Club racers and pilots learning to fly through video goggles crash in most sessions. They need a bare frame for a 5-inch FPV racing quadcopter: light, quick to repair beside the track, and able to hold the motors, boards, camera, aerials and battery they already own. After landing on its back, the craft should rest propped up so that it can flip itself upright.

It is a mid-priced product, and the parts that break most must be cheap to replace. Use is outdoors, at 0 to 40 °C, on grass and hard ground. The maker is a small firm with general machining, sheet cutting, printing and assembly, and can buy mouldings, castings, pressings, rubber goods and standard hardware.

| Subject | Target or limit |
|---|---|
| Volume | 500 a year |
| Rotor layout | True X, 190 mm motor diagonal |
| Propellers | To 129.5 mm; blades to 27 mm above the motor seat |
| Bare frame | Within 185 × 185 × 85 mm, 95 g |
| Motors | 2207, 28 mm across; M3 threads 90° apart on a 16 mm circle; 6 mm shaft clip underneath; 16 N thrust, 0.2 N m |
| Boards | 20 × 20 mm, M3; 16 mm high, including 4 mm free underneath |
| Video transmitter | 20 × 20 mm, 2 mm holes; 5 mm high |
| Camera | Body 14 × 14 × 8 mm, 16 mm long with lens; looks 45° up and forward |
| Video aerial | SMA jack, 11 mm thread, 8 mm flats; nut 11 mm across, 9 mm long; 30 N snag, 45° up and back |
| Control aerial | 3 mm element across the nose |
| Battery | 35 mm wide, slung below on a 15 × 1.5 mm strap |
| Inverted landing | 50 N rearward at the highest point |
| Repair | One rotor support changed with a 2 mm hex key, boards left in place |

**Design reasoning**

**1. What the rotors leave for the body**

The 190 mm diagonal puts the motors at the corners of a 134.4 mm square. The largest propellers then pass with 134.4 − 129.5 = 4.9 mm between tips. The body has to be a narrow spine between four discs of 64.75 mm radius. Everything level with the blades must stay outside those discs.

The governing flight load is 16 N at each motor. The aerial snag and the inverted landing load their own holders and the posts and plates behind them.

**2. Four separate arms, each on one screw**

A single routed X has the fewest joints, but one broken limb scraps the whole plate and means stripping the boards. I use four separate arms between a middle and a bottom plate.

Two screws per arm would stop it turning. However, the board screws sit 14.1 mm from the centre, exactly on the arms' diagonals. Sharing them would disturb the boards at every arm change. So each arm has one M3 screw, 26 mm from the centre, and a tongue at its root.

The 3.75 mm tongue lies between the steel flange of a board screw's nut and the side of a pocket in a 3 mm brace, with 0.1 mm at each face. With the screw out, the arm slides away along its diagonal. One outline serves both hands, turned over.

**3. Does the clamp hold?**

- At 0.8 N m the screw pulls about 0.8 / (0.2 × 0.003) = 1,330 N.
- Thrust levers the arm about the middle plate's edge, 31.2 mm from the centre. The screw sees about 16 × 63.8 / 5.2 = 196 N.
- With friction of 0.15 on two faces at about 4 mm radius, the grip is 2 × 0.15 × 1,330 × 0.004 = 1.6 N m, against 0.2 N m from the motor.

Friction therefore holds the arm in flight. The tongue works only after a knock.

**4. Arm section and sheet material**

The shank is 8 × 5 mm. Where it reaches that width, thrust gives 16 × 60 / 33.3 = 29 MPa.

Aluminium sheet stays bent after a crash and leaves a rotor tilted. Carbon-fibre sheet is much stiffer and stronger, but costs several times as much and screens the aerials lying close to it. I choose phenolic laminate for arms, brace and plates: it is cheap, light, non-conducting and easily routed.

The price is flexibility. With a modulus of 8 GPa, the arm tip lifts 16 × 62³ / (3 × 8,000 × 83) = 1.9 mm at full thrust. At about 125 MPa bending strength, an upward knock of 125 × 33.3 / 60 = 69 N breaks it. The arm is a cheap sacrificial piece, not a crash-proof one.

The motor pad has three screw holes. The fourth would fall on the pad's edge.

**5. The 5 mm between the lower plates**

This gap holds the arm roots, the brace and the battery strap. The 3 mm brace leaves a slot 2 mm high; the board screw heads reduce it to 1.85 mm at its edges. The arm roots stand 17.4 mm apart there, so the 15 × 1.5 mm strap passes.

The battery bears on a 3 mm rubber pad, which keeps it 1.35 mm off the 1.65 mm arm screw heads.

**6. Board bay**

Four 25 mm aluminium standoffs carry the top plate. The boards take 16 mm and the transmitter under the top plate 5 mm, leaving 4 mm. The free space under the boards clears the brace screws, whose ends stand 3 mm above the middle plate. M3 × 22 board screws stand 18.5 mm above the middle plate. Each is tight in its own press nut, so it stays put when the boards come off.

The standoffs are 52 × 20 mm apart, which leaves 14.3 mm between the front screw heads for a 14 mm camera.

**7. Soft holders for what sticks out**

Camera mount, fin, aerial socket and two aerial ears are TPU, which bends in a crash and stretches to grip.

- **Camera:** it is pushed from behind over a 0.5 mm ledge into a 13.8 mm seat. The hood is 6 mm deep, so a 16 mm camera's lens stands about 2 mm out, exposed in a head-on crash. A deeper hood would protect it but reach further forward. This stays open: the hood must be deepened by over 2 mm, unless the buyer, still to be asked, takes the exposed lens.
- **Fin:** it rises 34.4 mm above the top plate, about 36 mm above the highest blades, and props the inverted craft. It is meant to fold under a knock.
- **Video aerial:** the jack's hexagon bears against a 7 mm bulkhead. Collars hold the socket to the rear standoffs, and the top plate stops it rising.
- **Control aerial:** two ears on the front standoffs hold the element directly under the front arms.

**8. Clearance where blades pass**

The camera mount and aerial socket keep 66.2 mm from the rotor axes, and the top plate and fin 66.3 mm, leaving at least 1.45 mm. These gaps are for unloaded arms. At full thrust the arm's end tilts 16 × 62² / (2 × 8,000 × 83) = 0.046 rad, which carries blades 22 mm above it, level with the socket's tube, inward by about 1 mm. A fully round tube would stand 65.6 mm from the axes, and the largest propellers might then touch it. The socket's cheeks are therefore cut back to the camera mount's 66.2 mm, which leaves 66.2 − 64.75 − 1.0 = 0.45 mm at full thrust. Blades at the 27 mm limit come inward by 27 × 0.046 = 1.24 mm, and pass the camera mount with 66.2 − 64.75 − 1.24 = 0.2 mm. Plate flex and 0.1 mm of play at the motor screws come off that, so clearance at full thrust isn't shown. The cut takes up to 0.6 mm off the tube's 1.6 mm wall and 1 mm off the solid shoulder behind it, so the 30 N snag must be tested on the thinner wall before the mould is ordered and the frame released. The camera hood widens above the blades; motors carrying blades more than 27 mm above the arm need smaller propellers.

**9. Making 500 a year**

- **Laminate pieces:** drilled and routed from 2, 3 and 5 mm sheet, then tumbled to break the edges. Changes need no tooling.
- **Standoffs:** turned from 6061-T6 bar, knurled, drilled, tapped and anodised.
- **TPU pieces:** injection moulded. Printing needs no tools, but a printed fin can split between layers, and the gripping seats need smooth, repeatable bores. Tools are estimated at 32,000 dollars, or 64 dollars a frame if written off over one year's output. This is the design's main commercial risk.
- **Battery pad:** die-cut from self-adhesive chloroprene rubber.
- **Bought:** ten M3 press nuts and eighteen M3 button-head screws; every screw takes a 2 mm key.

The frame has no cables. Motor wires are taped along the arms, the camera lead passes the top plate's nose notch, and the video lead runs forward between the rear standoffs.

**10. Assembly**

1. Press six nuts into the middle plate from above and four from below, so that screw tension pulls every flange against the plate.
2. Fit the board screws, then the brace loosely, then the standoffs.
3. Slide in the arms and tighten the brace.
4. Add the bottom plate, centre each arm in its play and tighten the arm screws crosswise. Stick on the pad.
5. Push on the ears and aerial socket, then lay on the top plate.
6. Add the camera mount, with its camera, and the fin. Fit the top screws just snug on the soft feet. Use removable thread-locker throughout.

For service, holes in the bottom plate admit a key to the brace and standoff screws, and let the board screws out.

**11. Check against the brief**

| Target | Verdict |
|---|---|
| Volume | Met by the chosen processes: about ten frames a week |
| Layout | Met: 190 mm |
| Propellers | Met at rest: the largest clear the body by 1.45 mm; not shown at full thrust, where 0.2 mm is calculated before play and flex |
| Size | Met: about 166 × 158 × 73.4 mm, within 185 × 185 × 85 mm |
| Mass | Met: specified 77 g; piece-by-piece estimate 82 g against 95 g, to be weighed |
| Motor fit, thrust and torque | Met: 6.5 mm hole for the 6 mm clip; 29 MPa in the arm against 125; 1.6 N m grip against 0.2 |
| Boards, transmitter | Met: 4 mm spare height |
| Camera | Fit met: 13.8 mm seat grips the 14 mm body at 45°; lens exposed by 2 mm, still open |
| Video aerial | Fit met: 11 mm nut in a 12 mm bore; 30 N snag to be tested |
| Control aerial | Met: 3 mm element in 4.6 mm holes |
| Battery and strap | Met: 17.4 × 1.85 mm at the tightest, for 15 × 1.5 mm |
| Inverted landing, self-righting | To be tested at 50 N before the mould is ordered; the fin should fold and recover, or its walls must be thickened |
| Repair | Met if the motor's three screws take the same key; one screw frees the arm |
| Outdoors, 0 to 40 °C | Temperature met: TPU, the most sensitive, serves from about −30 to 80 °C; the laminate's stiffness when wet must be measured before release |
| Price | Not costed: the frame and a spare arm must be, before the moulds are ordered |

The arms have two more weak spots. They are estimated to ring near 70 Hz with a motor fitted, which may trouble the flight controller. A knocked arm can also swing a little over 1 mm at the motor, which can use up all the blade clearance left at full thrust, and must be re-centred before it flies again. Before release the arms must be stiffened until the blades are shown to clear the camera mount at full thrust, as its wall beside the camera is too thin to cut back further.

design.py (build123d, millimetres) builds the pieces and their assembly, and ends with product, the parts list, where each made piece names the folder of its shop programs. Its other words: bodies: what moves as one, the first standing still; joins: how the copies of a body hold; joints: a tree, each at 0 in the pose drawn; after: joints that move first; holds_by: the pair that keeps a setting, or hand, or load; lifted: off the floor for this move; order: each copy with the way it comes from, and how far; show: about six seconds of the product at work; comes_out: pulls right out; part_of: the larger machine; yearly: how many are made in a year; spec: the ratings, loads, sizes and flows of such a product.

FILE: design.py
"""5-inch FPV racing quadcopter frame, true X, 190 mm. The nose points to -x."""

import math

from build123d import *


# Materials
LAMINATE = "phenolic laminate"
ELASTOMER = "TPU"
GRIP_RUBBER = "rubber CR"
ALLOY = "aluminium 6061-T6"

# Fasteners
M3, M3_PITCH, M3_TAP_DRILL = 3.0, 0.5, 2.5
M3_CLEAR, M3_CLOSE = 3.2, 3.1
BUTTON_HEAD_D, BUTTON_HEAD_H = 5.7, 1.65  # ISO 7380 M3
KEY_WAY_D = 2.8  # lets a 2 mm hex key through the bottom plate to the brace and standoff screws
STACK_WAY_D = BUTTON_HEAD_D + 0.3  # lets a stack screw out through the bottom plate
NUT_D, NUT_H = 6.3, 1.5  # M3 broaching press nut
NUT_HOLE_D, NUT_KNURL_D, NUT_SHANK_H = 4.2, 4.7, 1.5  # the shank's straight knurl cuts its own splines in the laminate
NUT_SHANK_D = NUT_HOLE_D + 0.1  # drawn without the teeth
ARM_SCREW_L, STACK_SCREW_L, TOP_SCREW_L = 12, 22, 10
LOWER_SCREW_L = 8  # button heads under the middle plate, for brace and standoffs
LEAD_IN = 0.3

# Sheets and levels
ARM_T, BRACE_T, PLATE_T = 5.0, 3.0, 2.0
POST_L = 25.0
BATTERY_PAD_T = 3.0  # keeps the battery off the button heads of the arm screws
BOTTOM_Z = BATTERY_PAD_T
ARM_Z = BOTTOM_Z + PLATE_T
MIDDLE_Z = ARM_Z + ARM_T
BRACE_Z = MIDDLE_Z - BRACE_T  # a 15 mm battery strap passes between brace and bottom plate
DECK_Z = MIDDLE_Z + PLATE_T
TOP_Z = DECK_Z + POST_L
ROOF_Z = TOP_Z + PLATE_T

# Hole patterns
WHEELBASE = 190.0
ARM_ANGLE = 45
DIAGONAL = math.cos(math.radians(ARM_ANGLE))
MOTOR_XY = WHEELBASE / 2 * DIAGONAL
CLAMP_R = 26.0  # centre to arm screw
CLAMP_XY = CLAMP_R * DIAGONAL
STACK_PITCH = 20.0  # 20 x 20 mm M3 board stack
POST_X, POST_Y = 26.0, 10.0  # a 14 mm camera passes between the heads of the front screws
BRACE_SCREW_X = 13.5
QUADRANTS = [(-1, -1), (1, -1), (1, 1), (-1, 1)]  # front left, rear left, rear right, front right
CLAMP_HOLES = [(i * CLAMP_XY, j * CLAMP_XY) for i, j in QUADRANTS]
STACK_HOLES = [(i * STACK_PITCH / 2, j * STACK_PITCH / 2) for i, j in QUADRANTS]
POST_HOLES = [(i * POST_X, j * POST_Y) for i, j in QUADRANTS]
BRACE_HOLES = [(-BRACE_SCREW_X, 0), (BRACE_SCREW_X, 0)]
NUT_HOLES = CLAMP_HOLES + BRACE_HOLES + STACK_HOLES  # the nuts of the stack screws go in from below
KEY_WAYS = POST_HOLES + BRACE_HOLES

# The room that the camera mount and the antenna socket leave round the rotor axes
PROP_D, PROP_GAP = 129.5, 1.5  # 5.1 inch propeller
PROP_ROOM_R = PROP_D / 2 + PROP_GAP
PROP_TOP_Z = MIDDLE_Z + 27  # the blades on a 2207 motor at their highest
PROP_RUN_OUT, PROP_RUN_OUT_H = 3.6, 6.0  # the room narrows above them

# Outlines are lists of corners (x, y, radius); a symmetric one gives its quarter or its half.

# Arm lock: a tongue on each root lies between the flange of a stack screw's nut and the side of a pocket in the brace. Sizes are along and across the arm.
BRACE_HALF_W = 8.6
SHANK_W, ROOT_HALF_W = 8.0, 7.0
ROOT_PLAY = 0.1  # at each face of the lock, so that any arm fits any pocket
NOTCH_X, NOTCH_R = STACK_PITCH / 2 / DIAGONAL, NUT_D / 2 + ROOT_PLAY
TONGUE_X, TONGUE_R, HORN_R = 11.5, 1.0, 0.5
POCKET_NUT_R = NUT_D / 2 + ROOT_PLAY  # the four flanges centre the brace, and it backs them in a crash
POCKET_X, POCKET_END_X = NOTCH_X - POCKET_NUT_R, 22.0
POCKET_SIDE = -ROOT_HALF_W - ROOT_PLAY
POCKET = [(POCKET_END_X, POCKET_SIDE, 1), (POCKET_X, POCKET_SIDE, 1.5), (POCKET_X, POCKET_NUT_R, POCKET_NUT_R), (BRACE_HALF_W / DIAGONAL + POCKET_NUT_R, POCKET_NUT_R, 1)]

# Brace: the cross that the four roots seat in
BRACE_HALF_X = 22.5
BRACE_HALF_Y, BRACE_WAIST = 16.2, 15.0
BRACE_WINDOW = (9.6, 16.0, 1.5)  # width, length, corner radius
BRACE_QUARTER = [(BRACE_HALF_X, BRACE_HALF_W, 2), *[((a - b) * DIAGONAL, (a + b) * DIAGONAL, r) for a, b, r in POCKET],
                 (BRACE_HALF_W, BRACE_HALF_Y, 0.5), (4, BRACE_WAIST, 10)]

# Arm: x runs along it from the frame's centre, and +y is the side that faces the strap's way
ROOT_POINT = (BRACE_HALF_W + ROOT_PLAY) / DIAGONAL  # where the slanted flank would meet the arm's axis
ROOT_SHOULDER = 5.7
ROOT_SWELL = [(27, ROOT_HALF_W, 6), (33, SHANK_W / 2, 10)]
MOTOR_PCD, MOTOR_CLEAR_D = 16.0, 6.5  # 2207 motor seat, M3 on a 16 mm circle
MOTOR_HOLES, MOTOR_HOLE_START, MOTOR_HOLE_STEP = 3, -45, 90
# The pad's corners about the motor axis: toward the tip, toward the lobe, radius
PAD = [(-4.2, -4.2 - SHANK_W / 2 / DIAGONAL, 10), (18.7, 0.5, 1.6), (5.3, 4.5, 4), (3.2, 11.8, 3.9), (-3.2, 11.8, 3.9), (-5.3, 4.5, 4),
       (-11.8, 2.4, 3), (-12.4, -12.4 + SHANK_W / 2 / DIAGONAL, 12)]

# Middle plate
END_X = 30.2
MIDDLE_QUARTER = [(17.7, 3, 1.5), (21.3, 5.5, 3), (END_X, 5.5, 3.5), (END_X, 11.3, 4), (20.3, 25.1, 5.5), (4.3, 14.5, 5)]
MIDDLE_WINDOW_QUARTER = [(9.3, 4, 1.5), (4, 9.6, 1.5)]

# Bottom plate
BOTTOM_QUARTER = [(END_X, 9, 4), (26.2, 15, 6), (26.5, 28.4, 6.5), (14, 25.6, 6), (8, 16.6, 6)]

# Battery pad: a bow tie between the screws, as wide at its ends as a 35 mm pack
BATTERY_PAD_QUARTER = [(24, 19.5, 1.5), (11, 6.5, 4)]
BATTERY_PAD_HOLE_D = 4.0  # over the ways to the brace screws

# Top plate
TOP_HALF_W = 13.6
CAMERA_W, CAMERA_BODY_L = 14.0, 8.0  # 14 x 14 mm nano camera, 16 long with its lens
PRONG_R = 3.2  # round each front screw
NOSE_X, PRONG_INSIDE_Y = -POST_X - PRONG_R, CAMERA_W / 2 + 0.2  # the camera passes between the prongs
NOSE_NOTCH_X, NOSE_NOTCH_HALF_W = -18.0, 5.5
TAIL_NOTCH_X = 28.0
PRONG = [(-22, TOP_HALF_W, 8), (NOSE_X, POST_Y + PRONG_R - 0.2, PRONG_R), (NOSE_X, PRONG_INSIDE_Y, 2), (-24.5, PRONG_INSIDE_Y, 2)]
TOP_HALF = [(TAIL_NOTCH_X, 0, 2), (32.5, 6, 2), (31.5, 11.5, 2), (24.5, 14.3, 6), (12.5, 13.6, 10), (-2.2, 8.7, 6), (-12.5, TOP_HALF_W, 8),
            *PRONG, (NOSE_NOTCH_X, NOSE_NOTCH_HALF_W - 1, 4.5)]
VTX_HOLE_D = 2.0  # 20 x 20 mm video transmitter
TIE_SLOT_L, TIE_SLOT_W = 7.0, 1.5
TIE_SLOTS = [(-10, -2.8), (-10, 2.8)]
TIE_HOLE_D = 2.5
TIE_HOLES = [(13.7, -3.2), (13.7, 3.2)]

# Standoff
POST_D = 5.0
POST_THREAD_L = 8.0

# Soft mounts
TILT = 45  # camera and video antenna, above the horizontal
FOOT_T = 2.4  # under the top screws
SOFT_PLAY = 0.3  # between a mount and what it must clear
SQUEEZE = 0.2  # a seat is this much under what it grips
HEAD_ROOM_D = BUTTON_HEAD_D + SOFT_PLAY
COLLAR_D, COLLAR_BORE = 7.8, POST_D - SQUEEZE

# Camera mount: z = 0 is the top plate's upper face
HOOD_MOUTH = (-38.8, 8.6)
HOOD_RINGS = [(0, 0, 9.7), (7, -0.5, 11), (14, -1, 10.9), (32, -2.4, 10.5)]  # depth, offset upward, radius
HOOD_BORE, HOOD_RIM_R = 16.0, 0.8
HOOD_DEPTH = 6.0
CAMERA_SEAT, CAMERA_SEAT_R = CAMERA_W - SQUEEZE, 0.5  # the seat stretches over the camera's body and grips it
CAMERA_THROAT, CAMERA_RAMP = CAMERA_SEAT - 1.0, 1.0  # the camera is pushed in from behind, over a ledge that closes behind it
SEAT_MOUTH_X, SEAT_MOUTH_L = -37.5, 4.0  # blunts the edge where the seat opens underneath
RECESS_WINDOW_W = 3.5  # where a screw recess would leave only a skin to the camera, it opens into the seat
MOUNT_BACK_X, SKIRT_H = -22.0, 3.5
SADDLE_HALF_W, SADDLE_EAVE = 14.8, 0.9
SADDLE_KNEE_X, SADDLE_BLEND = -26.6, 3.0  # the corner ahead of the knee is cut back to clear the propeller
SADDLE = [(MOUNT_BACK_X, SADDLE_HALF_W, 2.5, 5.1), (SADDLE_KNEE_X, SADDLE_HALF_W, 4.5, 7.8), (-34, 9.6, 5.5, 9.4)]  # x, half width, ridge's half width, ridge's height

# Fin: z = 0 is the top plate's upper face; rows are z, front x, half width there, half width at FIN_BACK_X
FIN_H, FIN_BACK_X = 34.4, 33.0
FIN_FRONT_X, FIN_LEAN = 13.8, 7  # the front face is flat, and leans toward the nose
FIN_ROWS = [(z, FIN_FRONT_X - z * math.tan(math.radians(FIN_LEAN)), *widths) for z, *widths in [(0, 10.5, 16.5), (8, 8.6, 17.2), (FIN_H, 1.8, 4.5)]]
FIN_HOLLOW_ROWS = [(FOOT_T, 17, 8.4, 11.5), (8, 16.4, 7.7, 13.5), (19, 15, 4.3, 10.6), (28, 15, 0.4, 0.6)]
FIN_FLOOR_T, FIN_RAMP_X = 5.0, (25.5, 28.5)  # the floor is thick where a knock bends it, and runs down to the heel
FIN_DISH_D = 13.0  # the floor is dished round each screw
FIN_BACK = [(15.2, FIN_H), (17.3, 24), (19.8, 16), (22.5, 10.2), (26, 6), (30.4, FOOT_T)]
FIN_KNEE_X = 26.6
FIN_PLAN_HALF = [(TAIL_NOTCH_X - 0.5, 0, 2), (31.6, 6, 1), (31, 11.5, 1), (FIN_KNEE_X, 14.6, 0), (0, 14.6, 0)]  # the heel is cut back to clear the propeller

# Antenna socket: z = 0 is the middle plate's upper face
SOCKET_MOUTH = (38.8, 21.3)
SOCKET_D, SOCKET_NECK = 15.2, 3.5
SOCKET_BORE, SOCKET_DEPTH = 12.0, 4.5  # half of the antenna's nut stands out, for the fingers
SMA_FLATS, SMA_THREAD_L, SMA_ENGAGED_L = 8.0, 11.0, 4.5  # SMA bulkhead jack, 1/4-36, and how far a plug screws onto it
SMA_HOLE_D, SMA_SEAT = 6.0, SMA_FLATS - SQUEEZE  # they grip the thread and the hexagon, so that the jack stays without an antenna
BULKHEAD_T = SMA_THREAD_L - SMA_ENGAGED_L + 0.5  # the antenna's nut squeezes it against the hexagon
SOCKET_BODY, SOCKET_BODY_R, SOCKET_SHOULDER = 18.0, 4.5, 7.0
SOCKET_WALL_X, SOCKET_WALL_T = POST_X + POST_D / 2 + SOFT_PLAY, 1.1
SOCKET_WEB_W = 12.0  # fills the room between the standoffs, round the jack's hexagon
SOCKET_H, SOCKET_WALL_H = POST_L - SOFT_PLAY, 23.5
SOCKET_COLLARS = [(0, 4.5), (18.8, SOCKET_H)]

# Antenna ear: about its standoff, z = 0 is the middle plate's upper face
EAR_T, EAR_COLLAR_H = 2.2, 7.4
EAR_TOE_IN = 10  # each ear is turned on its standoff toward the other
T_ANTENNA_D = 3.0  # the 915 MHz T antenna lies through both ears and passes straight under the front arms
EAR_HOLE, EAR_HOLE_D, EAR_TIP_R = (-8.6, ARM_Z - T_ANTENNA_D / 2 - DECK_Z), 4.6, 3.5
EAR_CROWN_X, EAR_FRONT = -7.6, (-13.6, -1.5)
EAR_THROAT, EAR_HEEL = (-5.5, -3.6), (POST_X - END_X - SOFT_PLAY, 0)  # the heel clears the middle plate's end
EAR_TIP_ANGLES = (210, 270, 370)

UNDERSIDE = Plane((0, 0, 0), x_dir=(1, 0, 0), z_dir=(0, 0, -1))
FRONT_POSTS, REAR_POSTS = ([(i * POST_X, -POST_Y), (i * POST_X, POST_Y)] for i in (-1, 1))


def mirrored_in_y(half):
    """A whole outline from the corners of its +y half."""
    return half + [(x, -y, r) for x, y, r in reversed(half) if y]


def mirrored_in_xy(quarter):
    """A whole outline from the corners of its +x +y quarter."""
    return mirrored_in_y(quarter + [(-x, y, r) for x, y, r in reversed(quarter) if x])


def outline(corners):
    """A polygon with each corner rounded to its own radius."""
    with BuildSketch(mode=Mode.PRIVATE) as sketch:
        Polygon(*[(x, y) for x, y, _ in corners], align=None)
        for x, y, radius in corners:
            if radius:
                fillet(sketch.vertices().sort_by_distance((x, y, 0))[0], radius)
    return sketch.sketch


def tilted(mouth, way, depth=0.0):
    """The plane across a tilted socket, depth below its mouth; way is -1 toward the nose. Its x points upward, its z out of the mouth."""
    c, s = math.cos(math.radians(TILT)), math.sin(math.radians(TILT))
    return Plane((mouth[0], 0, mouth[1]), x_dir=(-way * s, 0, c), z_dir=(way * c, 0, s)).offset(-depth)


def make_arm():
    pad = [(WHEELBASE / 2 + (a + b) * DIAGONAL, (b - a) * DIAGONAL, r) for a, b, r in PAD]
    tongue = [(NOTCH_X, -NOTCH_R, 0), (TONGUE_X, -NOTCH_R, TONGUE_R), (TONGUE_X, -ROOT_HALF_W, TONGUE_R)]
    flank = [(ROOT_POINT + ROOT_SHOULDER, ROOT_SHOULDER, 1), (NOTCH_X, NOTCH_X - ROOT_POINT, 0)]
    with BuildPart() as arm:
        with BuildSketch() as blank:
            add(outline([*tongue, *[(x, -y, r) for x, y, r in ROOT_SWELL], *pad, *reversed(ROOT_SWELL), *flank]))
            with Locations((NOTCH_X, 0)):
                Circle(NOTCH_R, mode=Mode.SUBTRACT)
            fillet(blank.vertices().sort_by_distance((NOTCH_X, NOTCH_R, 0))[0], HORN_R)
        extrude(amount=ARM_T)
        with Locations((CLAMP_R, 0, ARM_T)):
            Hole(M3_CLOSE / 2)
        with Locations((WHEELBASE / 2, 0, ARM_T)):
            Hole(MOTOR_CLEAR_D / 2)
            with PolarLocations(MOTOR_PCD / 2, MOTOR_HOLES, MOTOR_HOLE_START, MOTOR_HOLES * MOTOR_HOLE_STEP):
                Hole(M3_CLEAR / 2)
    return arm.part


def make_brace():
    with BuildPart() as brace:
        with BuildSketch():
            add(outline(mirrored_in_xy(BRACE_QUARTER)))
            RectangleRounded(*BRACE_WINDOW, mode=Mode.SUBTRACT)
        extrude(amount=BRACE_T)
        with Locations(UNDERSIDE), Locations(*BRACE_HOLES):
            CounterSinkHole(M3_CLEAR / 2, M3_CLEAR / 2 + LEAD_IN, counter_sink_angle=90)
    return brace.part


def make_middle_plate():
    with BuildPart() as plate:
        with BuildSketch():
            add(outline(mirrored_in_xy(MIDDLE_QUARTER)))
            add(outline(mirrored_in_xy(MIDDLE_WINDOW_QUARTER)), mode=Mode.SUBTRACT)
        extrude(amount=PLATE_T)
        with Locations(UNDERSIDE):
            with Locations(*NUT_HOLES):
                Hole(NUT_HOLE_D / 2)
            with Locations(*POST_HOLES):
                CounterSinkHole(M3_CLEAR / 2, M3_CLEAR / 2 + LEAD_IN, counter_sink_angle=90)
    return plate.part


def make_bottom_plate():
    with BuildPart() as plate:
        extrude(outline(mirrored_in_xy(BOTTOM_QUARTER)), amount=PLATE_T)
        with Locations(UNDERSIDE):
            with Locations(*CLAMP_HOLES):
                CounterSinkHole(M3_CLOSE / 2, M3_CLOSE / 2 + LEAD_IN, counter_sink_angle=90)
            with Locations(*KEY_WAYS):
                Hole(KEY_WAY_D / 2)
            with Locations(*STACK_HOLES):
                Hole(STACK_WAY_D / 2)
    return plate.part


def make_battery_pad():
    with BuildPart() as pad:
        with BuildSketch():
            add(outline(mirrored_in_xy(BATTERY_PAD_QUARTER)))
            with Locations(*BRACE_HOLES):
                Circle(BATTERY_PAD_HOLE_D / 2, mode=Mode.SUBTRACT)
        extrude(amount=BATTERY_PAD_T)
    return pad.part


def make_top_plate():
    with BuildPart() as plate:
        with BuildSketch():
            add(outline(mirrored_in_y(TOP_HALF)))
            with Locations(*TIE_SLOTS):
                SlotOverall(TIE_SLOT_L, TIE_SLOT_W, mode=Mode.SUBTRACT)
        extrude(amount=PLATE_T)
        with Locations(Plane.XY.offset(PLATE_T)):
            with Locations(*POST_HOLES):
                CounterSinkHole(M3_CLEAR / 2, M3_CLEAR / 2 + LEAD_IN, counter_sink_angle=90)
            with Locations(*STACK_HOLES):
                Hole(VTX_HOLE_D / 2)
            with Locations(*TIE_HOLES):
                Hole(TIE_HOLE_D / 2)
    return plate.part


def make_standoff():
    """Drilled through and tapped M3 at both ends."""
    # The lathe rolls a diamond knurl over its length; it is drawn smooth
    with BuildPart() as post:
        with BuildSketch():
            Circle(POST_D / 2)
            Circle(M3_TAP_DRILL / 2, mode=Mode.SUBTRACT)
        extrude(amount=POST_L)
        chamfer(post.edges().filter_by(GeomType.CIRCLE).group_by(SortBy.RADIUS)[-1], LEAD_IN)
        with Locations(Plane.XY.offset(POST_L), UNDERSIDE):
            CounterSinkHole(M3 / 2, M3 / 2 + LEAD_IN / 2, POST_THREAD_L, 90)
    return post.part


def camera_seat():
    """The room for the camera's body, and the way into it over the ledge."""
    back = HOOD_DEPTH + CAMERA_BODY_L
    with BuildPart(mode=Mode.PRIVATE) as seat:
        with BuildSketch(tilted(HOOD_MOUTH, -1, HOOD_DEPTH)):
            RectangleRounded(CAMERA_SEAT, CAMERA_SEAT, CAMERA_SEAT_R)
        extrude(amount=-CAMERA_BODY_L)
        for depth, width in ((back, CAMERA_THROAT), (back + CAMERA_RAMP, CAMERA_THROAT), (back + 2 * CAMERA_RAMP, CAMERA_SEAT), (HOOD_RINGS[-1][0], CAMERA_SEAT)):
            with BuildSketch(tilted(HOOD_MOUTH, -1, depth)):
                RectangleRounded(width, width, CAMERA_SEAT_R)
        loft(ruled=True)
        with Locations((SEAT_MOUTH_X, 0, 0)):
            Box(SEAT_MOUTH_L, CAMERA_SEAT, SKIRT_H, align=(Align.MIN, Align.CENTER, Align.MAX))
    return seat.part


def make_camera_mount():
    with BuildPart() as saddle:
        for x, half_w, ridge_w, ridge_h in SADDLE:
            with BuildSketch(Plane.YZ.offset(x)):
                Polygon((half_w, -SKIRT_H), (half_w, SADDLE_EAVE), (ridge_w, ridge_h), (-ridge_w, ridge_h), (-half_w, SADDLE_EAVE), (-half_w, -SKIRT_H), align=None)
        loft(ruled=True)
        knee = saddle.edges().filter_by_position(Axis.X, SADDLE_KNEE_X, SADDLE_KNEE_X)
        fillet(knee.filter_by(Axis.Y, reverse=True), SADDLE_BLEND)
    with BuildPart() as mount:
        # The lens hood, on its saddle
        for depth, offset, radius in HOOD_RINGS:
            with BuildSketch(tilted(HOOD_MOUTH, -1, depth)), Locations((offset, 0)):
                Circle(radius)
        loft()
        fillet(mount.faces().sort_by(Axis.Z)[-1].edges(), HOOD_RIM_R)
        split(bisect_by=Plane.XY.offset(-SKIRT_H), keep=Keep.TOP)
        split(bisect_by=Plane.YZ.offset(MOUNT_BACK_X), keep=Keep.BOTTOM)
        # Its cheeks are relieved for the front propellers
        with Locations(*[(-MOTOR_XY, j * MOTOR_XY, PROP_TOP_Z - ROOF_Z) for j in (-1, 1)]):
            Cylinder(PROP_ROOM_R, SKIRT_H, align=(Align.CENTER, Align.CENTER, Align.MAX), mode=Mode.SUBTRACT)
            Cone(PROP_ROOM_R, PROP_ROOM_R - PROP_RUN_OUT, PROP_RUN_OUT_H, align=(Align.CENTER, Align.CENTER, Align.MIN), mode=Mode.SUBTRACT)
        add(saddle.part)
        with Locations(tilted(HOOD_MOUTH, -1)):
            Hole(HOOD_BORE / 2, HOOD_DEPTH)
        add(camera_seat(), mode=Mode.SUBTRACT)
        # The skirt sits round the top plate's nose
        extrude(outline(mirrored_in_y([(0, TOP_HALF_W, 0), *PRONG[:2]])), amount=SKIRT_H, dir=(0, 0, -1), mode=Mode.SUBTRACT)
        # Screw recesses and holes
        with BuildSketch(Plane.XY.offset(FOOT_T)):
            with Locations((-POST_X, 0)):
                Rectangle(RECESS_WINDOW_W, 2 * POST_Y)
                Rectangle(RECESS_WINDOW_W, CAMERA_THROAT, mode=Mode.SUBTRACT)
            with Locations(*FRONT_POSTS):
                Circle(HEAD_ROOM_D / 2)
        extrude(amount=HOOD_BORE, mode=Mode.SUBTRACT)
        with BuildSketch(), Locations(*FRONT_POSTS):
            Circle(M3_CLEAR / 2)
        extrude(amount=FOOT_T, mode=Mode.SUBTRACT)
    return mount.part


def fin_section(z, front, front_w, back_w):
    """The fin's wedge at one height, before its back is cut."""
    with BuildSketch(Plane.XY.offset(z), mode=Mode.PRIVATE) as section:
        Polygon((front, -front_w), (FIN_BACK_X, -back_w), (FIN_BACK_X, back_w), (front, front_w), align=None)
    return section.sketch


def fin_hollow():
    """The room between the fin's walls, which opens toward the tail, and the recesses for its screws."""
    with BuildPart(mode=Mode.PRIVATE) as floor:
        with BuildSketch(Plane.XZ):
            Polygon((0, FOOT_T), (FIN_RAMP_X[1], FOOT_T), (FIN_RAMP_X[0], FIN_FLOOR_T), (0, FIN_FLOOR_T), align=None)
        extrude(amount=FIN_H, both=True)
        with Locations(Plane.XY.offset(FOOT_T)), Locations(*REAR_POSTS):
            Cone(HEAD_ROOM_D / 2, FIN_DISH_D / 2, FIN_FLOOR_T - FOOT_T, align=(Align.CENTER, Align.CENTER, Align.MIN), mode=Mode.SUBTRACT)
    with BuildPart(mode=Mode.PRIVATE) as hollow:
        loft([fin_section(*row) for row in FIN_HOLLOW_ROWS], ruled=True)
        add(floor.part, mode=Mode.SUBTRACT)
        with Locations(Plane.XY.offset(FOOT_T)), Locations(*REAR_POSTS):
            Cylinder(HEAD_ROOM_D / 2, FIN_H, align=(Align.CENTER, Align.CENTER, Align.MIN))
    return hollow.part


def fin_back():
    """All that lies behind the fin's concave back, seen from the side."""
    with BuildSketch(Plane.XZ, mode=Mode.PRIVATE) as back:
        with BuildLine():
            Spline(*FIN_BACK)
            Polyline(FIN_BACK[-1], (2 * FIN_BACK_X, FOOT_T), (2 * FIN_BACK_X, FIN_H), FIN_BACK[0])
        make_face()
    return back.sketch


def make_fin():
    with BuildPart() as fin:
        loft([fin_section(*row) for row in FIN_ROWS])
        add(fin_hollow(), mode=Mode.SUBTRACT)
        extrude(fin_back(), amount=FIN_H, both=True, mode=Mode.SUBTRACT)
        # The foot follows the top plate's notched tail
        extrude(outline(mirrored_in_y(FIN_PLAN_HALF)), amount=2 * FIN_H, both=True, mode=Mode.INTERSECT)
        with Locations(Plane.XY.offset(FOOT_T)), Locations(*REAR_POSTS):
            Hole(M3_CLEAR / 2, FOOT_T)
    return fin.part


def jack_pocket():
    """Holds the jack's hexagon by two flats, and opens toward the nose for its lead."""
    with BuildPart(mode=Mode.PRIVATE) as pocket:
        with BuildSketch(tilted(SOCKET_MOUTH, 1, SOCKET_DEPTH + BULKHEAD_T)) as seat:
            RegularPolygon(SMA_SEAT / 2, 6, major_radius=False)
        extrude(amount=-POST_L)
        extrude(seat.sketch, amount=POST_L, dir=(-1, 0, 0))
    return pocket.part


def make_antenna_socket(drilled=True):
    with BuildPart() as socket:
        # Tube, shoulder and square body
        with BuildSketch(tilted(SOCKET_MOUTH, 1)):
            Circle(SOCKET_D / 2)
        extrude(amount=-SOCKET_NECK)
        with BuildSketch(tilted(SOCKET_MOUTH, 1, SOCKET_NECK)):
            Circle(SOCKET_D / 2)
        with BuildSketch(tilted(SOCKET_MOUTH, 1, SOCKET_SHOULDER)):
            RectangleRounded(SOCKET_BODY, SOCKET_BODY, SOCKET_BODY_R)
        loft()
        with BuildSketch(tilted(SOCKET_MOUTH, 1, SOCKET_SHOULDER)):
            RectangleRounded(SOCKET_BODY, SOCKET_BODY, SOCKET_BODY_R)
        extrude(amount=-POST_L)
        split(bisect_by=Plane.YZ.offset(SOCKET_WALL_X), keep=Keep.TOP)
        split(bisect_by=Plane.XY, keep=Keep.TOP)
        # Its cheeks are cut back for the rear propellers
        with Locations(*[(MOTOR_XY, j * MOTOR_XY) for j in (-1, 1)]):
            Cylinder(PROP_ROOM_R, PROP_TOP_Z - DECK_Z, align=(Align.CENTER, Align.CENTER, Align.MIN), mode=Mode.SUBTRACT)
        # Wall, web and collars on the standoffs
        with Locations((SOCKET_WALL_X, 0, 0)):
            Box(SOCKET_WALL_T, 2 * POST_Y, SOCKET_WALL_H, align=(Align.MIN, Align.CENTER, Align.MIN))
            Box(POST_D / 2, SOCKET_WEB_W, SOCKET_WALL_H, align=(Align.MAX, Align.CENTER, Align.MIN))
        for low, high in SOCKET_COLLARS:
            with BuildSketch(Plane.XY.offset(low)):
                with Locations(*REAR_POSTS):
                    Circle(COLLAR_D / 2)
                with Locations((SOCKET_WALL_X, 0)):
                    Rectangle(POST_D / 2, 2 * POST_Y, align=(Align.MAX, Align.CENTER))
            extrude(amount=high - low)
        with Locations(UNDERSIDE), Locations(*REAR_POSTS):
            CounterSinkHole(COLLAR_BORE / 2, COLLAR_BORE / 2 + LEAD_IN, SOCKET_H, 90)
        # Seats for the antenna and its jack
        add(jack_pocket(), mode=Mode.SUBTRACT)
        with Locations(tilted(SOCKET_MOUTH, 1)):
            Hole(SOCKET_BORE / 2, SOCKET_DEPTH)
            if drilled:
                Hole(SMA_HOLE_D / 2, SOCKET_DEPTH + BULKHEAD_T)
    return socket.part


def make_antenna_ear():
    tip = [Vector(EAR_HOLE) + Vector(EAR_TIP_R, 0).rotate(Axis.Z, angle) for angle in EAR_TIP_ANGLES]
    with BuildPart() as ear:
        with BuildSketch(Plane.XZ):
            with BuildLine():
                Polyline(EAR_HEEL, (0, 0), (0, EAR_COLLAR_H), (EAR_CROWN_X, EAR_COLLAR_H))
                ThreePointArc((EAR_CROWN_X, EAR_COLLAR_H), EAR_FRONT, tip[0])
                ThreePointArc(*tip)
                ThreePointArc(tip[-1], EAR_THROAT, EAR_HEEL)
            make_face()
            with Locations(EAR_HOLE):
                Circle(EAR_HOLE_D / 2, mode=Mode.SUBTRACT)
        extrude(amount=EAR_T / 2, both=True)
        Cylinder(COLLAR_D / 2, EAR_COLLAR_H, align=(Align.CENTER, Align.CENTER, Align.MIN))
        with Locations((0, 0, EAR_COLLAR_H)):
            Hole(COLLAR_BORE / 2, EAR_COLLAR_H)
        with Locations(UNDERSIDE):
            CounterSinkHole(COLLAR_BORE / 2, COLLAR_BORE / 2 + LEAD_IN, LEAD_IN, 90)
    return ear.part


def make_button_screw(length):
    """ISO 7380 M3."""
    with BuildPart() as screw:
        with BuildSketch(Plane.XZ):
            with BuildLine():
                Polyline((1.3, BUTTON_HEAD_H), (0, BUTTON_HEAD_H), (0, -length), (M3 / 2 - LEAD_IN, -length), (M3 / 2, LEAD_IN - length), (M3 / 2, 0),
                         (BUTTON_HEAD_D / 2, 0), (BUTTON_HEAD_D / 2, 0.3))
                RadiusArc((BUTTON_HEAD_D / 2, 0.3), (1.3, BUTTON_HEAD_H), -3.3)
            make_face()
        revolve(axis=Axis.Z)
        with BuildSketch(Plane.XY.offset(BUTTON_HEAD_H)):
            RegularPolygon(2 / 2, 6, major_radius=False)
        extrude(amount=-1.1, mode=Mode.SUBTRACT)
    return screw.part


def make_press_nut():
    with BuildPart() as nut:
        Cylinder(NUT_D / 2, NUT_H, align=(Align.CENTER, Align.CENTER, Align.MIN))
        chamfer(nut.edges().sort_by(Axis.Z)[-1], 0.2)
        Cylinder(NUT_SHANK_D / 2, NUT_SHANK_H, align=(Align.CENTER, Align.CENTER, Align.MAX))
        with Locations((0, 0, NUT_H)):
            Hole(M3 / 2)
    return nut.part


def arm_place(i, j):
    """One outline serves all four arms: turned over where the pad's tip would otherwise face sideways."""
    heading = Rot(0, 0, math.degrees(math.atan2(j, i)))
    return Pos(0, 0, ARM_Z) * heading if i == j else Pos(0, 0, MIDDLE_Z) * heading * Rot(180, 0, 0)


def from_below(x, y, z):
    return Location((x, y, z), (180, 0, 0))


if __name__ == "__main__":
    arm, standoff, ear, nut = make_arm(), make_standoff(), make_antenna_ear(), make_press_nut()
    arm_screw, stack_screw = make_button_screw(ARM_SCREW_L), make_button_screw(STACK_SCREW_L)
    lower_screw, top_screw = make_button_screw(LOWER_SCREW_L), make_button_screw(TOP_SCREW_L)
    assembly = Compound(children=[
        Location((0, 0, MIDDLE_Z)) * make_middle_plate(),  # Middle plate-1
        Location((0, 0, BRACE_Z)) * make_brace(),  # Brace-1
        Location((0, 0, BOTTOM_Z)) * make_bottom_plate(),  # Bottom plate-1
        Location((0, 0, BOTTOM_Z - BATTERY_PAD_T)) * make_battery_pad(),  # Battery pad-1
        Location((0, 0, TOP_Z)) * make_top_plate(),  # Top plate-1
        *[arm_place(i, j) * arm for i, j in QUADRANTS],  # Arm
        *[Location((x, y, DECK_Z)) * standoff for x, y in POST_HOLES],  # Standoff
        Location((0, 0, ROOF_Z)) * make_camera_mount(),  # Camera mount-1
        Location((0, 0, ROOF_Z)) * make_fin(),  # Fin-1
        Location((0, 0, DECK_Z)) * make_antenna_socket(),  # Antenna socket-1
        *[Location((x, y, DECK_Z), math.copysign(EAR_TOE_IN, y)) * ear for x, y in FRONT_POSTS],  # Antenna ear
        *[(from_below(x, y, MIDDLE_Z) if (x, y) in STACK_HOLES else Location((x, y, DECK_Z))) * nut for x, y in NUT_HOLES],  # Press nut
        *[from_below(x, y, BOTTOM_Z) * arm_screw for x, y in CLAMP_HOLES],  # Arm screw
        *[from_below(x, y, BRACE_Z) * lower_screw for x, y in BRACE_HOLES],  # Brace screw
        *[from_below(x, y, MIDDLE_Z - NUT_H) * stack_screw for x, y in STACK_HOLES],  # Stack screw
        *[from_below(x, y, MIDDLE_Z) * lower_screw for x, y in POST_HOLES],  # Standoff screw
        *[Location((x, y, ROOF_Z + FOOT_T)) * top_screw for x, y in POST_HOLES],  # Top screw
    ])


def copies(name, count):
    return [f"{name}-{n}" for n in range(1, count + 1)]


CARBON = "#3b3d44 plastic"
ORANGE, BLACK_STEEL = "#ff9a2e plastic", "blackened steel"
UP, DOWN = [0, 0, 1], [0, 0, -1]
ARMS = [(n, i, j) for n, (i, j) in enumerate(QUADRANTS, 1)]
NUTS = copies("Press nut", len(NUT_HOLES))
SCREW_OUT = 22 * 360  # degrees, until the screw's tip has left the arm; it leaves its nut after 8 turns, and the rest is a straight pull
ARM_OUT, PLATE_OUT = 26, 10
THRUST, ANTENNA_PULL, FIN_KNOCK = 16, 30, 50  # N: the peak of one 2207 motor, a snagged antenna, and a landing upside down

product = {
    "name": "5-inch FPV racing quadcopter frame",
    "yearly": 500,
    "part_of": "FPV racing quadcopter",
    "pieces": {
        "Arm": {"folder": "arm", "material": LAMINATE, "finish": CARBON},
        "Brace": {"folder": "brace", "material": LAMINATE, "finish": CARBON},
        "Middle plate": {"folder": "middle_plate", "material": LAMINATE, "finish": CARBON},
        "Bottom plate": {"folder": "bottom_plate", "material": LAMINATE, "finish": CARBON},
        "Top plate": {"folder": "top_plate", "material": LAMINATE, "finish": CARBON},
        "Standoff": {"folder": "standoff", "material": ALLOY, "finish": "#1e1e21 anodised"},
        "Camera mount": {"folder": "camera_mount", "material": ELASTOMER, "finish": ORANGE},
        "Fin": {"folder": "fin", "material": ELASTOMER, "finish": ORANGE},
        "Antenna socket": {"folder": "antenna_socket", "material": ELASTOMER, "finish": ORANGE},
        "Antenna ear": {"folder": "antenna_ear", "material": ELASTOMER, "finish": ORANGE},
        "Battery pad": {"folder": "battery_pad", "material": GRIP_RUBBER, "finish": "black rubber"},  # self-adhesive
        "Press nut": {"bought": f"broaching press nut M3 for laminate, knurl {NUT_KNURL_D} for a {NUT_HOLE_D} hole", "finish": BLACK_STEEL, "material": "steel", "grams": 0.4,
                      "threads": [{"male": False, "d": M3, "pitch": M3_PITCH, "from": [0, 0, NUT_H], "to": [0, 0, -NUT_SHANK_H]}]},
        # Each screw goes in with removable thread-locker: the arm screws at 0.8 N m, the top screws just snug on the soft mounts
        "Arm screw": {"bought": f"ISO7380 M3x{ARM_SCREW_L}", "finish": BLACK_STEEL},
        "Brace screw": {"bought": f"ISO7380 M3x{LOWER_SCREW_L}", "finish": BLACK_STEEL},
        "Stack screw": {"bought": f"ISO7380 M3x{STACK_SCREW_L}", "finish": BLACK_STEEL},  # each is tight in its press nut; the nuts over the boards come with them
        "Standoff screw": {"bought": f"ISO7380 M3x{LOWER_SCREW_L}", "finish": BLACK_STEEL},
        "Top screw": {"bought": f"ISO7380 M3x{TOP_SCREW_L}", "finish": BLACK_STEEL},
    },
    "bodies": {"frame": ["Middle plate-1"], "bottom plate": ["Bottom plate-1", "Battery pad-1"],
               **{f"arm {n}": [f"Arm-{n}"] for n, _, _ in ARMS}, **{f"arm screw {n}": [f"Arm screw-{n}"] for n, _, _ in ARMS}},
    "joins": [
        *[[nut, "Middle plate-1", "press"] for nut in NUTS],
        ["Battery pad-1", "Bottom plate-1", "glue"],
        # The soft collars stretch over the knurl
        ["Antenna ear-1", "Standoff-1", "press"], ["Antenna ear-2", "Standoff-4", "press"],
        ["Antenna socket-1", "Standoff-2", "press"], ["Antenna socket-1", "Standoff-3", "press"],
    ],
    # The frame is sold without motors, boards or cables, and has no drives. What moves is the change of an arm: its one screw comes out, and it slides free.
    "joints": [
        *[{"name": f"screw {n}", "type": "screw", "on": "frame", "moves": f"arm screw {n}", "at": [i * CLAMP_XY, j * CLAMP_XY, BOTTOM_Z], "axis": DOWN,
           "pitch": M3_PITCH, "range": [0, SCREW_OUT], "comes_out": True, "lifted": True} for n, i, j in ARMS],
        # An arm is held by the friction of both plates, which its screw draws onto it, and its tongue keeps it from swinging
        *[{"name": f"arm {n}", "type": "slide", "on": "frame", "moves": f"arm {n}", "at": [i * CLAMP_XY, j * CLAMP_XY, ARM_Z + ARM_T / 2],
           "axis": [i * DIAGONAL, j * DIAGONAL, 0], "range": [0, ARM_OUT], "after": {f"screw {n}": SCREW_OUT}, "comes_out": True, "lifted": True,
           "holds_by": [f"Arm screw-{n}", f"Arm-{n}"]} for n, i, j in ARMS],
        {"name": "bottom plate", "type": "slide", "on": "frame", "moves": "bottom plate", "at": [0, 0, BOTTOM_Z], "axis": DOWN, "range": [0, PLATE_OUT],
         "after": {f"screw {n}": SCREW_OUT for n, _, _ in ARMS}, "comes_out": True, "lifted": True, "holds_by": ["Arm screw-1", "Bottom plate-1"]},
    ],
    "order": [
        {"put": ["Middle plate-1"]},
        {"put": NUTS[:-len(STACK_HOLES)], "from": UP, "travel": 10},
        {"put": NUTS[-len(STACK_HOLES):], "from": DOWN, "travel": 10},
        {"put": copies("Stack screw", 4), "from": DOWN, "travel": 25},
        {"put": ["Brace-1"], "from": DOWN, "travel": 10},
        {"put": copies("Brace screw", 2), "from": DOWN, "travel": 15},
        {"put": copies("Standoff", 4), "from": UP, "travel": 25},
        {"put": copies("Standoff screw", 4), "from": DOWN, "travel": 15},
        *[{"put": [f"Arm-{n}"], "from": [i * DIAGONAL, j * DIAGONAL, 0], "travel": 30} for n, i, j in ARMS],
        {"put": ["Bottom plate-1"], "from": DOWN, "travel": 10},
        {"put": copies("Arm screw", 4), "from": DOWN, "travel": 20},
        {"put": ["Battery pad-1"], "from": DOWN, "travel": 10},
        {"put": copies("Antenna ear", 2), "from": UP, "travel": 40},
        {"put": ["Antenna socket-1"], "from": UP, "travel": 30},
        {"put": ["Top plate-1"], "from": UP, "travel": 15},
        {"put": ["Camera mount-1"], "from": UP, "travel": 15},
        {"put": ["Fin-1"], "from": UP, "travel": 20},
        {"put": copies("Top screw", 4), "from": UP, "travel": 45},
    ],
    "show": [{"move": {f"{joint} {n}": value for n in pair}, "seconds": 0.8}
             for pair in ((1, 3), (2, 4)) for joint, value in (("screw", SCREW_OUT), ("arm", ARM_OUT), ("arm", 0), ("screw", 0))],
    "spec": {
        "size": [165, 158, 74],
        "grams": 77,
        "mates": [*[[arm, f"PCD {MOTOR_PCD:g}"] for arm in copies("Arm", 4)], ["Middle plate-1", f"holes {STACK_PITCH:g}"], ["Top plate-1", f"holes {STACK_PITCH:g}"]],
        "loads": [*[{"on": f"Arm-{n}", "newtons": THRUST, "way": UP, "at": [i * MOTOR_XY, j * MOTOR_XY, MIDDLE_Z]} for n, i, j in ARMS],
                  {"on": "Antenna socket-1", "newtons": ANTENNA_PULL, "way": [DIAGONAL, 0, DIAGONAL], "at": [SOCKET_MOUTH[0], 0, DECK_Z + SOCKET_MOUTH[1]]},
                  {"on": "Fin-1", "newtons": FIN_KNOCK, "way": [1, 0, 0], "at": [FIN_ROWS[-1][1], 0, ROOF_Z + FIN_H]}],
    },
}
